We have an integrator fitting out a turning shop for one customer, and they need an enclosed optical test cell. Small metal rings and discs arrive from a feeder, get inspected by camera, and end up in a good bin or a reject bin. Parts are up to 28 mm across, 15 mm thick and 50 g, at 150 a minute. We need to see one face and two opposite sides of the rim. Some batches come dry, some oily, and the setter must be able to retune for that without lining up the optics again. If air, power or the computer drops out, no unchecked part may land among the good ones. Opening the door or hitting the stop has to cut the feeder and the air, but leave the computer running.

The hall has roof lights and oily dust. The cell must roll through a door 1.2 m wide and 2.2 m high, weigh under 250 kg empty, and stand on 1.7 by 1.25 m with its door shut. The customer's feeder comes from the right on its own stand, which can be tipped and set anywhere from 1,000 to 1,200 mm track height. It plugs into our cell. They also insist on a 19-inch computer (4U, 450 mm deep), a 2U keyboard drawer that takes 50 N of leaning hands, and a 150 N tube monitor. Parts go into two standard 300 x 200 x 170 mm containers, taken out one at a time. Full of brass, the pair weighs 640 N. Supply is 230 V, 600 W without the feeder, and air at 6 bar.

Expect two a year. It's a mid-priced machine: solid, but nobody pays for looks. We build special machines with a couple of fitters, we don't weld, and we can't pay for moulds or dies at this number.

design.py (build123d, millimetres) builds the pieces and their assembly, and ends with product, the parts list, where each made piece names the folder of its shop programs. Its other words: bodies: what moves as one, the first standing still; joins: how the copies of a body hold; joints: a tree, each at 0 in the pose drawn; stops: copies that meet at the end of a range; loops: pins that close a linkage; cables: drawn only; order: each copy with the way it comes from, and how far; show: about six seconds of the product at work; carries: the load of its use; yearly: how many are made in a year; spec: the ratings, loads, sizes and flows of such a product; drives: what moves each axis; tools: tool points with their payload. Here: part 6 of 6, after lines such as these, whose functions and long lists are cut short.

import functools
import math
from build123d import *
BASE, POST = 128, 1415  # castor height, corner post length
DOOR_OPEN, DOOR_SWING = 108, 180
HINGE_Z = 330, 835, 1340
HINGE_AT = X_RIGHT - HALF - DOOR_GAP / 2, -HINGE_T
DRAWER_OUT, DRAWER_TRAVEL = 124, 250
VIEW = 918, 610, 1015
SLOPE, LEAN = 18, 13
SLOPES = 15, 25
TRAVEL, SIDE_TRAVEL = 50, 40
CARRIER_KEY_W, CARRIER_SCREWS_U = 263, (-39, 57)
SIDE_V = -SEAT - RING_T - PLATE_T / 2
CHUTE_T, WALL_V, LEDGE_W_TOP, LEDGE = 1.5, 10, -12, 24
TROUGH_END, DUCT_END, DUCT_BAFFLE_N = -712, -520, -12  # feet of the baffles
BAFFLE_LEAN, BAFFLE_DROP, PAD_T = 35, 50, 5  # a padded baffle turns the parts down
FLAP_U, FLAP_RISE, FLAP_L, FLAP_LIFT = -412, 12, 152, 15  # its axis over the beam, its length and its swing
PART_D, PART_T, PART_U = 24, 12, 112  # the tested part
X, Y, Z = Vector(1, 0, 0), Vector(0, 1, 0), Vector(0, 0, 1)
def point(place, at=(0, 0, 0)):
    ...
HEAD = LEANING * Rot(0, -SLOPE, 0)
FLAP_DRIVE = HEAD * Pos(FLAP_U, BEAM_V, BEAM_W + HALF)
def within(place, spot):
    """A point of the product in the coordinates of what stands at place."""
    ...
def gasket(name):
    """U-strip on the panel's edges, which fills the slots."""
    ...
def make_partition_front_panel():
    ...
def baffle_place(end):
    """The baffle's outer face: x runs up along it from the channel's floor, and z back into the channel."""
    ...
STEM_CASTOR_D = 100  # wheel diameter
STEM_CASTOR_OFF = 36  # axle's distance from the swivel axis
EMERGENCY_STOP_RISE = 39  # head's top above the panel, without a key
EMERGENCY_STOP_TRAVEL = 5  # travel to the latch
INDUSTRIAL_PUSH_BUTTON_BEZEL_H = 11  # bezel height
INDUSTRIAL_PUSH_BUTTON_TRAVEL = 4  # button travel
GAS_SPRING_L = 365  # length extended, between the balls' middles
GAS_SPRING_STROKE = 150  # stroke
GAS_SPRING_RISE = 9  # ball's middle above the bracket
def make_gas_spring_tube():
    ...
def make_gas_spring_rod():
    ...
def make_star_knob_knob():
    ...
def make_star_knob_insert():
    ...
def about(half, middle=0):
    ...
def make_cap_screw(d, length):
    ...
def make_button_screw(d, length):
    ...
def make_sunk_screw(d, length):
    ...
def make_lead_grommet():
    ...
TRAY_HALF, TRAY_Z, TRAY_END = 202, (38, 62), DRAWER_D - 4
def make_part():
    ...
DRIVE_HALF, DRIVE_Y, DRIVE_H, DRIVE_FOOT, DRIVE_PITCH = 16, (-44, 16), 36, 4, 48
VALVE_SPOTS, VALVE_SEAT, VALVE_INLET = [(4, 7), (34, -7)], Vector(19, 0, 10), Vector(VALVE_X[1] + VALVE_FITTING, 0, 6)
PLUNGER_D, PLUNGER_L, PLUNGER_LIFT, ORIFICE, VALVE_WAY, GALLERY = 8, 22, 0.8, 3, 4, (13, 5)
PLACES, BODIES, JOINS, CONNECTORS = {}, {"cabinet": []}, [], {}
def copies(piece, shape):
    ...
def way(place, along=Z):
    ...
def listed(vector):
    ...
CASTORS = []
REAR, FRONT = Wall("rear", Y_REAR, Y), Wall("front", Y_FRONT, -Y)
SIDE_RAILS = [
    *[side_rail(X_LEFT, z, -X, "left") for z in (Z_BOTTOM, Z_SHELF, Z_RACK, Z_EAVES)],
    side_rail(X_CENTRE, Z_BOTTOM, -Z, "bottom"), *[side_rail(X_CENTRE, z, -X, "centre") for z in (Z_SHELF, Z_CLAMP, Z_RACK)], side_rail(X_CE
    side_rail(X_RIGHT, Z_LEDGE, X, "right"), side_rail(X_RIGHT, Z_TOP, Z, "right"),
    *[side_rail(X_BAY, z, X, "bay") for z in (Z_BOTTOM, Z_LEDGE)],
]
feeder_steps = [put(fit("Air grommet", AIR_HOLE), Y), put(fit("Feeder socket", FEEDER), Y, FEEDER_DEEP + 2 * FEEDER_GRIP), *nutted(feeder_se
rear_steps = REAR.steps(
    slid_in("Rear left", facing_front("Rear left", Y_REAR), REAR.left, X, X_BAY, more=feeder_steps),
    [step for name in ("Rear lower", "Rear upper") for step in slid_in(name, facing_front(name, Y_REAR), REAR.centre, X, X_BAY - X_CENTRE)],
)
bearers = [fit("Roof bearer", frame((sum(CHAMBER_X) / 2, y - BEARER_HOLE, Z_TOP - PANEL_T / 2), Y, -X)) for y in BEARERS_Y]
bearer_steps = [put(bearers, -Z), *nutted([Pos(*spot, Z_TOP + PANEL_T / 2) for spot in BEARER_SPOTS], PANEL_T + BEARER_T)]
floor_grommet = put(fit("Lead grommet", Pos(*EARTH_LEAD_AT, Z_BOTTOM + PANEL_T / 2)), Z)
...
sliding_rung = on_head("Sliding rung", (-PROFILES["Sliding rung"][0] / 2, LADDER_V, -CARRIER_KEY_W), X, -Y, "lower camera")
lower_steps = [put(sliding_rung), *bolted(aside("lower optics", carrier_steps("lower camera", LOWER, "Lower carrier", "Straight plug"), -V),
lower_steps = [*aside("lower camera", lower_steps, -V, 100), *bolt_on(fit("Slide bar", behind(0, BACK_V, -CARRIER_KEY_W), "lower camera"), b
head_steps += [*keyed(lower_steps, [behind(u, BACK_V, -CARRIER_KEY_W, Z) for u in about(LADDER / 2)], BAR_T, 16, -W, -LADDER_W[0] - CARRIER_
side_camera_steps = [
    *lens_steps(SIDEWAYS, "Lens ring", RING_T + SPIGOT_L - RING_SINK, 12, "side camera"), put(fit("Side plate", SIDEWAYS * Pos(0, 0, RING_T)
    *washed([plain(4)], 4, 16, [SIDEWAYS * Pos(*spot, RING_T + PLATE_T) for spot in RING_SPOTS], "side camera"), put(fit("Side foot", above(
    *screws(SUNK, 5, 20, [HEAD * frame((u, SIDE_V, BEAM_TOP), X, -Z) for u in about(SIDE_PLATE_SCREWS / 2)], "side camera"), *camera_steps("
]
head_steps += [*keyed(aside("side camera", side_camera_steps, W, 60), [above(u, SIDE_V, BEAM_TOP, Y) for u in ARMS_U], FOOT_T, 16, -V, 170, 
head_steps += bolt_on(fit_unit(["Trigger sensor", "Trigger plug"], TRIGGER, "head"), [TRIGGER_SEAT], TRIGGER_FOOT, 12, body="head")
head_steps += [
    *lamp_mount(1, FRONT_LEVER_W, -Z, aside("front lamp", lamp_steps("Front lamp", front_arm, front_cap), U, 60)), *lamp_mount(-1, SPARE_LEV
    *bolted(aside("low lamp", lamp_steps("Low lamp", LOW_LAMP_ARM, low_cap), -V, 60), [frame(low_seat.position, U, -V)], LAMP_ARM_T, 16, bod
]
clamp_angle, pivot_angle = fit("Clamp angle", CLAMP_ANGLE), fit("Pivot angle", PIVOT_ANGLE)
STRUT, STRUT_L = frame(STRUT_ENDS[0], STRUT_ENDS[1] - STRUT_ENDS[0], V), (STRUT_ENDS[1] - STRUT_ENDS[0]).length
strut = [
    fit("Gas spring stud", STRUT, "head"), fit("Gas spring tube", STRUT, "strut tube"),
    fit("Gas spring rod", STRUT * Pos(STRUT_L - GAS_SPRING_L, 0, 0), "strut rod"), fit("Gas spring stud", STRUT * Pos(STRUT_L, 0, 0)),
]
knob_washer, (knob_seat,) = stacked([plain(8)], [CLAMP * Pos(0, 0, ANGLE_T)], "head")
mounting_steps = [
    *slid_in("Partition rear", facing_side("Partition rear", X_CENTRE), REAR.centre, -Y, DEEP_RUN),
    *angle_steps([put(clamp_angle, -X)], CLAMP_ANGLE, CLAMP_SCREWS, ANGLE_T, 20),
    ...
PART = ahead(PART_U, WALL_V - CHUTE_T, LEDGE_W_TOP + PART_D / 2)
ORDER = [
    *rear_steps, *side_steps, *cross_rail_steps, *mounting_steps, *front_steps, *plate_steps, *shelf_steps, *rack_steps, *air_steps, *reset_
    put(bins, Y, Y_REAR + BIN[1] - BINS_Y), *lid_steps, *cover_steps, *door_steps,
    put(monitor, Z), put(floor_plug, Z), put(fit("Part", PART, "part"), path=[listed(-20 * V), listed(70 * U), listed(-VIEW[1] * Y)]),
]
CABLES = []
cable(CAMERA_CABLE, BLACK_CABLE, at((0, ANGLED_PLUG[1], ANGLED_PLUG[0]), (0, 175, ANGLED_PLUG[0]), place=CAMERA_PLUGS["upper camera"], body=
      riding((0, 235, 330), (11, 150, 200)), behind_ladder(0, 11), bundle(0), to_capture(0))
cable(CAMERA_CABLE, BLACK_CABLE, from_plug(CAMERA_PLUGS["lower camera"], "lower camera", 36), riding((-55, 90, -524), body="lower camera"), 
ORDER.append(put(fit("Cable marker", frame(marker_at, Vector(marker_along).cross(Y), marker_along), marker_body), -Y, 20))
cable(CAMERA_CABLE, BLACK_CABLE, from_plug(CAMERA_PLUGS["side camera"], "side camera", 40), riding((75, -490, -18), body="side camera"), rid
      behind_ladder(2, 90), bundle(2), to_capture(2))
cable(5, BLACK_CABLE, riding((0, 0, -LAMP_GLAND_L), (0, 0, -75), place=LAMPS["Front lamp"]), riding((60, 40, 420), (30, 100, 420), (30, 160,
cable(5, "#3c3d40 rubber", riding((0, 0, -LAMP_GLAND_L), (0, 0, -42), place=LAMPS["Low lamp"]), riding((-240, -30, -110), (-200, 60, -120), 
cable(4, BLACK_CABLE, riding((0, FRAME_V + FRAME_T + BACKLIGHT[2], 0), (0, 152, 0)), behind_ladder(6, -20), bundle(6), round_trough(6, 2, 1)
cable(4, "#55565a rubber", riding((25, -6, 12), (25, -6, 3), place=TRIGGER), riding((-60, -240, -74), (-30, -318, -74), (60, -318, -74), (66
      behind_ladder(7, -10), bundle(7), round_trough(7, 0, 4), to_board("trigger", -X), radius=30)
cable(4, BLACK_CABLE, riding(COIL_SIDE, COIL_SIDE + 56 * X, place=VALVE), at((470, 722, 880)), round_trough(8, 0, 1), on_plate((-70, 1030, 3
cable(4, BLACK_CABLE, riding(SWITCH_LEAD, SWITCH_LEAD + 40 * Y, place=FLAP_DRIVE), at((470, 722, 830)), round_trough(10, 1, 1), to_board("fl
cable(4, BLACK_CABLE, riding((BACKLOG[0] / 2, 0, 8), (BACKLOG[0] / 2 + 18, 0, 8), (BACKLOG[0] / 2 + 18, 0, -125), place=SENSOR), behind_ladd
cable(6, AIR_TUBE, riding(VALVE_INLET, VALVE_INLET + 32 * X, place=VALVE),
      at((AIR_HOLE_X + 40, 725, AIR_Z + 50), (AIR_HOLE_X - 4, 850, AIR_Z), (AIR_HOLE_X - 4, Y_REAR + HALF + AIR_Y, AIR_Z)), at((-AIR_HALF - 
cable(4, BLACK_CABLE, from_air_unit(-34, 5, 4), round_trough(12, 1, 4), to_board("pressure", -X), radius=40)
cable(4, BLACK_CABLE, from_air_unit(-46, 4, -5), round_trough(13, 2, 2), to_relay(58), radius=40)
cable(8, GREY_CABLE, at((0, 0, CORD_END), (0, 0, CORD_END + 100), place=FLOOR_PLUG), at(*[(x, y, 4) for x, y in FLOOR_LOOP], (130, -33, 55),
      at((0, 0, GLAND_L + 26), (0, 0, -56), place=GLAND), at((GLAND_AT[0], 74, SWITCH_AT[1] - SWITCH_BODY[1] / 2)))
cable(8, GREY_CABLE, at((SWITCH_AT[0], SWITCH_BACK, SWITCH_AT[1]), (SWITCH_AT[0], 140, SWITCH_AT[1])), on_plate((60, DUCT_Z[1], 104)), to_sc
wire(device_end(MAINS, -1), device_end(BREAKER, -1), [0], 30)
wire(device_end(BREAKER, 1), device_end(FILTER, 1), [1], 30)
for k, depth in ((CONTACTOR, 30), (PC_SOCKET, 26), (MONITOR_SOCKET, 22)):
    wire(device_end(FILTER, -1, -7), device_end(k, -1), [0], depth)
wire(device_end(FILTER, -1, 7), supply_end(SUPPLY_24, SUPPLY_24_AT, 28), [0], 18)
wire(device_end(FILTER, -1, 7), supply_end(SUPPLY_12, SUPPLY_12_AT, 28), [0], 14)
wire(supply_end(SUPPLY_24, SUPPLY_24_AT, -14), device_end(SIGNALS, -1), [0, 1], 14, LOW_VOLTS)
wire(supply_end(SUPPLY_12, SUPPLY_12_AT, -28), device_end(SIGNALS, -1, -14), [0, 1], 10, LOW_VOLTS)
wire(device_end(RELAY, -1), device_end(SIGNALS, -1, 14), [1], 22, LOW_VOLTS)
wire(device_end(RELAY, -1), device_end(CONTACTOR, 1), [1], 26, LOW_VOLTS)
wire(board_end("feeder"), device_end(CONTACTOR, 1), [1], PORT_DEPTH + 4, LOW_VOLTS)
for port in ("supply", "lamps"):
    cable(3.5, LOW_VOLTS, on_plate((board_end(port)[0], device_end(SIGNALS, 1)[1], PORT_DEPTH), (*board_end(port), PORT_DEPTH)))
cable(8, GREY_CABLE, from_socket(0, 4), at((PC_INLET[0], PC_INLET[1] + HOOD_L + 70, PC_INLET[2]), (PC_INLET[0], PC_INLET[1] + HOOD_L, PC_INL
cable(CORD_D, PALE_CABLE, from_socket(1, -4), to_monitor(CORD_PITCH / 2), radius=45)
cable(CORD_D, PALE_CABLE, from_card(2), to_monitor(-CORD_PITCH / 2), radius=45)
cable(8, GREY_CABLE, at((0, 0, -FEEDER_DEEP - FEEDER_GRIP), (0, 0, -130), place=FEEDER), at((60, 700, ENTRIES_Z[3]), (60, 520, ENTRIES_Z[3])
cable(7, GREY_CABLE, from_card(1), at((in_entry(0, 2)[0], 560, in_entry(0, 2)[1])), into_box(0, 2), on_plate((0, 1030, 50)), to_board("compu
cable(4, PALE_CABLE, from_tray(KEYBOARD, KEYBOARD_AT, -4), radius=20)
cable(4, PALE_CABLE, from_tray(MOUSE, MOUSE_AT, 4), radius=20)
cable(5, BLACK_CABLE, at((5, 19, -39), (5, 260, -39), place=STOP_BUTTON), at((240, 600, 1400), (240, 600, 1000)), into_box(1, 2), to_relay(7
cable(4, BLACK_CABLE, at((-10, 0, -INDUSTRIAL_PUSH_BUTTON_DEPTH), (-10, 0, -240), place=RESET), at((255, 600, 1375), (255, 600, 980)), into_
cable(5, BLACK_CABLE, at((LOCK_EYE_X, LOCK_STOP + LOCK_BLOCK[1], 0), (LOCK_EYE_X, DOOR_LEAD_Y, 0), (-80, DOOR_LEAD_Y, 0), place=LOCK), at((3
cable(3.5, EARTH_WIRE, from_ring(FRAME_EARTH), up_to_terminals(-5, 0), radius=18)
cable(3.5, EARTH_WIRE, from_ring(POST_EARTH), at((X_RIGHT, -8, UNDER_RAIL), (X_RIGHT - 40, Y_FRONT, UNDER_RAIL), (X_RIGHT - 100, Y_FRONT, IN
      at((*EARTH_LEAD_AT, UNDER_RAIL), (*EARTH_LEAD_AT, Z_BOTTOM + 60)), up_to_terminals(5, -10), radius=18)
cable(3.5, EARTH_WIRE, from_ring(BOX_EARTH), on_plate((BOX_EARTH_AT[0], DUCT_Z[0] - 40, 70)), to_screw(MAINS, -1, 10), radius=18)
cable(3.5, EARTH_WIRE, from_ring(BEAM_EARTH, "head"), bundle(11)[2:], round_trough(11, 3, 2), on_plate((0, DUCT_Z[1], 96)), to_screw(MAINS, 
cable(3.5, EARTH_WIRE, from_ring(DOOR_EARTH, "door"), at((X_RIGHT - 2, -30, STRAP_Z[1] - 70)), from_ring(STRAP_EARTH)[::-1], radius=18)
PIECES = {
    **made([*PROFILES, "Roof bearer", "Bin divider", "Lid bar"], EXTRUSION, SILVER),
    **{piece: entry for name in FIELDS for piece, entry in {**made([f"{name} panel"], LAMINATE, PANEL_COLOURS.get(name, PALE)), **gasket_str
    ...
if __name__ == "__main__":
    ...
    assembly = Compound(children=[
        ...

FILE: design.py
        *copies("Gas spring tube", make_gas_spring_tube()),  # Gas spring tube
        *copies("Gas spring rod", make_gas_spring_rod()),  # Gas spring rod
        *copies("Star knob", make_star_knob_knob()),  # Star knob
        *copies("Knob stud", make_star_knob_insert()),  # Knob stud
        *copies("Partition front panel", make_partition_front_panel()),  # Partition front panel
        *copies("Partition front gasket", gasket("Partition front")),  # Partition front gasket
        *copies("Lead grommet", make_lead_grommet()),  # Lead grommet
        *copies("Part", make_part()),  # Part
        *copies("Button screw M4x16", make_button_screw(4, 16)),  # Button screw M4x16
        *copies("Button screw M6x12", make_button_screw(6, 12)),  # Button screw M6x12
        *copies("Button screw M6x16", make_button_screw(6, 16)),  # Button screw M6x16
        *copies("Button screw M6x40", make_button_screw(6, 40)),  # Button screw M6x40
        *copies("Button screw M6x45", make_button_screw(6, 45)),  # Button screw M6x45
        *copies("Button screw M6x50", make_button_screw(6, 50)),  # Button screw M6x50
        *copies("Cap screw M3x6", make_cap_screw(3, 6)),  # Cap screw M3x6
        *copies("Cap screw M4x6", make_cap_screw(4, 6)),  # Cap screw M4x6
        *copies("Cap screw M4x8", make_cap_screw(4, 8)),  # Cap screw M4x8
        *copies("Cap screw M4x12", make_cap_screw(4, 12)),  # Cap screw M4x12
        *copies("Cap screw M4x16", make_cap_screw(4, 16)),  # Cap screw M4x16
        *copies("Cap screw M4x25", make_cap_screw(4, 25)),  # Cap screw M4x25
        *copies("Cap screw M5x14", make_cap_screw(5, 14)),  # Cap screw M5x14
        *copies("Cap screw M5x16", make_cap_screw(5, 16)),  # Cap screw M5x16
        *copies("Cap screw M6x12", make_cap_screw(6, 12)),  # Cap screw M6x12
        *copies("Cap screw M6x14", make_cap_screw(6, 14)),  # Cap screw M6x14
        *copies("Cap screw M6x16", make_cap_screw(6, 16)),  # Cap screw M6x16
        *copies("Cap screw M6x18", make_cap_screw(6, 18)),  # Cap screw M6x18
        *copies("Cap screw M6x20", make_cap_screw(6, 20)),  # Cap screw M6x20
        *copies("Cap screw M6x22", make_cap_screw(6, 22)),  # Cap screw M6x22
        *copies("Cap screw M6x30", make_cap_screw(6, 30)),  # Cap screw M6x30
        *copies("Cap screw M8x25", make_cap_screw(8, 25)),  # Cap screw M8x25
        *copies("Cap screw M8x55", make_cap_screw(8, 55)),  # Cap screw M8x55
        *copies("Sunk screw M5x20", make_sunk_screw(5, 20)),  # Sunk screw M5x20
        *copies("Sunk screw M6x14", make_sunk_screw(6, 14)),  # Sunk screw M6x14
        *copies("Sunk screw M6x16", make_sunk_screw(6, 16)),  # Sunk screw M6x16
    ])


def joint(name, kind, on, moves, at, axis, span=None, **more):
    return {"name": name, "type": kind, "on": on, "moves": moves, "at": listed(at), "axis": listed(axis), **({"range": list(span)} if span else {}), **more}


def stop(name, at, *between):
    return {"joint": name, "at": at, "between": list(between)}


TILTS = [slope - SLOPE for slope in SLOPES]
DOOR_RANGE, DRAWER_RANGE = (-DOOR_OPEN, DOOR_SWING - DOOR_OPEN), (-DRAWER_OUT, DRAWER_TRAVEL - DRAWER_OUT)
PAD_FACE = TROUGH * baffle_place(TROUGH_END) * Pos(0, 0, CHUTE_T + PAD_T)
PART_RUN = (within(PAD_FACE, PART.position).Z - PART_D / 2) / U.dot(way(PAD_FACE))
STRUT_RANGE = GAS_SPRING_L - GAS_SPRING_STROKE - STRUT_L, GAS_SPRING_L - STRUT_L

product = {
    "name": "Enclosed optical test cell",
    "yearly": 2,
    "pieces": PIECES,
    "bodies": BODIES,
    "joins": JOINS,

    "joints": [
        joint("tilt", "hinge", "cabinet", "head", PIVOT.position, -V, TILTS, holds_by=[clamp_angle, beam]),
        joint("upper focus", "slide", "head", "upper camera", upper_key.position, W, about(TRAVEL), holds_by=["Upper carrier-1", camera_rail]),
        joint("lower focus", "slide", "head", "lower camera", point(HEAD, (0, BACK_V, -CARRIER_KEY_W)), W, about(TRAVEL), holds_by=["Slide bar-1", ladder[0]]),
        joint("side focus", "slide", "head", "side camera", point(HEAD, (0, SIDE_V, BEAM_TOP)), V, about(SIDE_TRAVEL), holds_by=["Side foot-1", arms[0]]),
        joint("strut swing", "hinge", "head", "strut tube", point(STRUT, (0, 0, GAS_SPRING_RISE)), V),
        joint("strut stroke", "slide", "strut tube", "strut rod", point(STRUT, (STRUT_L, 0, GAS_SPRING_RISE)), way(STRUT, X), STRUT_RANGE),
        joint("sorting valve", "slide", "head", "plunger", point(VALVE, VALVE_SEAT), W, (0, PLUNGER_LIFT)),
        joint("flap", "hinge", "head", "flap", point(FLAP_DRIVE, (0, DRIVE_Y[0], FLAP_RISE)), V, (0, FLAP_LIFT)),
        joint("part", "slide", "head", "part", PART.position, -U, (0, PART_RUN), lifts_off=True, holds_by="load", after={"flap": FLAP_LIFT}),  # nothing holds it: it rolls by its weight, turns down with the outlet and drops into a bin
        joint("door", "hinge", "cabinet", "door", (*HINGE_AT, HINGE_Z[1]), Z, DOOR_RANGE, holds_by="hand", lifts_off=True),  # shut, two magnets hold the strike
        joint("lock", "hinge", "cabinet", "lock cam", LOWER_KEYWAY.position, -Y, (0, 90), holds_by=["Lock cam-1", "Lock case-1"]),
        joint("drawer", "slide", "cabinet", "drawer", point(TRAY, (0, 0, TRAY_Z[1])), -Y, DRAWER_RANGE),
        joint("emergency stop", "slide", "cabinet", "stop button", point(STOP_BUTTON, (0, 0, EMERGENCY_STOP_RISE)), -Z, (0, EMERGENCY_STOP_TRAVEL), holds_by=["Stop head-1", "Stop body-1"]),
        joint("reset", "slide", "cabinet", "reset button", point(RESET, (0, 0, INDUSTRIAL_PUSH_BUTTON_BEZEL_H)), X, (0, INDUSTRIAL_PUSH_BUTTON_TRAVEL)),
        joint("main switch", "hinge", "cabinet", "switch knob", SWITCH.position, Y, (0, 90), holds_by=["Switch knob-1", "Switch plate-1"]),
        *[joint(f"swivel {n}", "hinge", "cabinet", f"fork {n}", place.position, Z) for n, place in enumerate(CASTORS, 1)],
        *[joint(f"roll {n}", "hinge", f"fork {n}", f"wheel {n}", point(place, (STEM_CASTOR_OFF, 0, STEM_CASTOR_D / 2 - BASE)), way(place, Y)) for n, place in enumerate(CASTORS, 1)],
    ],
    "loops": [{"between": ["strut rod", "cabinet"], "at": listed(point(STRUT, (STRUT_L, 0, GAS_SPRING_RISE))), "axis": listed(V)}],
    "stops": [
        *[stop("tilt", at, "Knob stud-1", clamp_angle) for at in TILTS],
        *[stop("upper focus", at, "Upper carrier-1", block) for at, block in zip(about(TRAVEL), upper_stops)],
        *[stop("lower focus", at, "Slide bar-1", block) for at, block in zip(about(TRAVEL), lower_stops)],
        *[stop("side focus", at, "Side foot-1", block) for at, block in zip(about(SIDE_TRAVEL), side_stops)],
        stop("door", DOOR_RANGE[0], "Strike-1", "Lock plate-1"), stop("door", DOOR_RANGE[1], "Socket leaf-1", "Pin leaf-1"),
        *[stop("lock", at, "Lock cam-1", "Lock plate-1") for at in (0, 90)],
        *[stop("sorting valve", at, "Valve plunger-1", "Fast valve-1") for at in (0, PLUNGER_LIFT)],
        stop("part", PART_RUN, "Part-1", "Trough pad-1"),
        *[stop("drawer", at, "Drawer tray-1", "Drawer case-1") for at in DRAWER_RANGE],
    ],
    # Supply rails
    #   230 V, 10 A: cord, gland, main switch, terminals, breaker with residual current trip, and filter; from there to both supplies, to the
    #     sockets of computer (300 W) and monitor (75 W), and through the contactor to the feeder's socket in the rear wall. All its terminals lie in
    #     the closed box. Box, frame, door post and beam have an earth wire each, and the door a strap.
    #   24 V, 4.5 A: supply, fused signal terminals; from there to timer board and safety relay, and from the board to the sensors and the input-output card.
    #   12 V, 3 A: supply, signal terminals, the computer's link and capture card; from there to each camera (3 W) by its 12-core cable.
    #   5 V, 50 mA: made on the timer board for its controller.
    # Timer board: J1 24 V and 12 V; J2 trigger sensor; J3 fast valve (0.2 A); J4 link to the computer: 12 V for the cameras, 24 V for the isolated
    #   side of its input-output card and, through optocouplers, the verdict in, three camera triggers and "ready" out; J5 flash, by the signal
    #   terminals to two lamps (0.5 A each) and the backlight (0.13 A); J6 the flap's switch; J7 backlog sensor; J8 pressure switch;
    #   J9 return of the contactor's coil (0.1 A).
    #   Low pressure, a backlog, a flap that doesn't answer or a missing verdict opens J9, which stops the feeder, and drops "ready".
    # Safety relay: both channels run through the emergency stop and the door's sensor; its outputs feed the contactor's coil and the dump
    #   valve of the air unit. The computer stays on; the button in the left side resets the relay.
    # No axis has a motor: head and cameras are set by hand and clamped, the parts slide by their weight, and the controller moves only valve and flap.
    #   Without air, current or a verdict the flap stays up, so no unchecked part reaches the good bin.
    "cables": CABLES,
    "order": ORDER,
    "show": [
        {"move": {"drawer": DRAWER_RANGE[1], "tilt": TILTS[1]}, "seconds": 1},
        {"move": {"tilt": 0, "upper focus": TRAVEL, "lower focus": -TRAVEL, "side focus": -SIDE_TRAVEL}, "seconds": 1},
        {"move": {"upper focus": 0, "lower focus": 0, "side focus": 0}, "seconds": 0.8},
        {"move": {"part": PART_U}, "seconds": 0.6, "steady": True},
        {"light": True, "seconds": 0.3},
        {"move": {"sorting valve": PLUNGER_LIFT, "flap": FLAP_LIFT}, "seconds": 0.3},
        {"move": {"part": PART_RUN}, "seconds": 0.5, "steady": True},
        {"move": {"sorting valve": 0, "flap": 0}, "seconds": 0.3},
        {"move": {"drawer": DRAWER_RANGE[0], "door": DOOR_RANGE[0]}, "seconds": 1.2},
        {"move": {"lock": 90}, "seconds": 0.3},
    ],
    "drives": [
        {"joint": "sorting valve", "by": ["Fast valve-1", "Valve plunger-1"], "rated": 10, "peak": 10, "speed": 400, "brake": False},
        {"joint": "flap", "by": ["Flap drive-1", flap_shaft], "rated": 0.25, "peak": 0.25, "speed": 400, "brake": False},
    ],
    "tools": [{"on": "Window glass-1", "at": listed(VIEW), "payload_kg": 0.05}],
    "carries": [{"on": ["Drawer tray-1"], "newtons": 50}, {"on": ["Bin shelf-1"], "newtons": 640}, {"on": ["Roof panel-1"], "newtons": 150}],  # two bins full of brass, and the monitor
    "spec": {
        "grams": 170000,
        "volts": 230,
        "watts": 600,
        "flows": [{"of": "air", "bar": 6, "in": listed(point(VALVE, VALVE_INLET - 2 * X)), "out": listed(point(VALVE, -4 * Z)), "open": {"sorting valve": PLUNGER_LIFT}, "shut": {"sorting valve": 0}, "bore": 2}],
    },
}
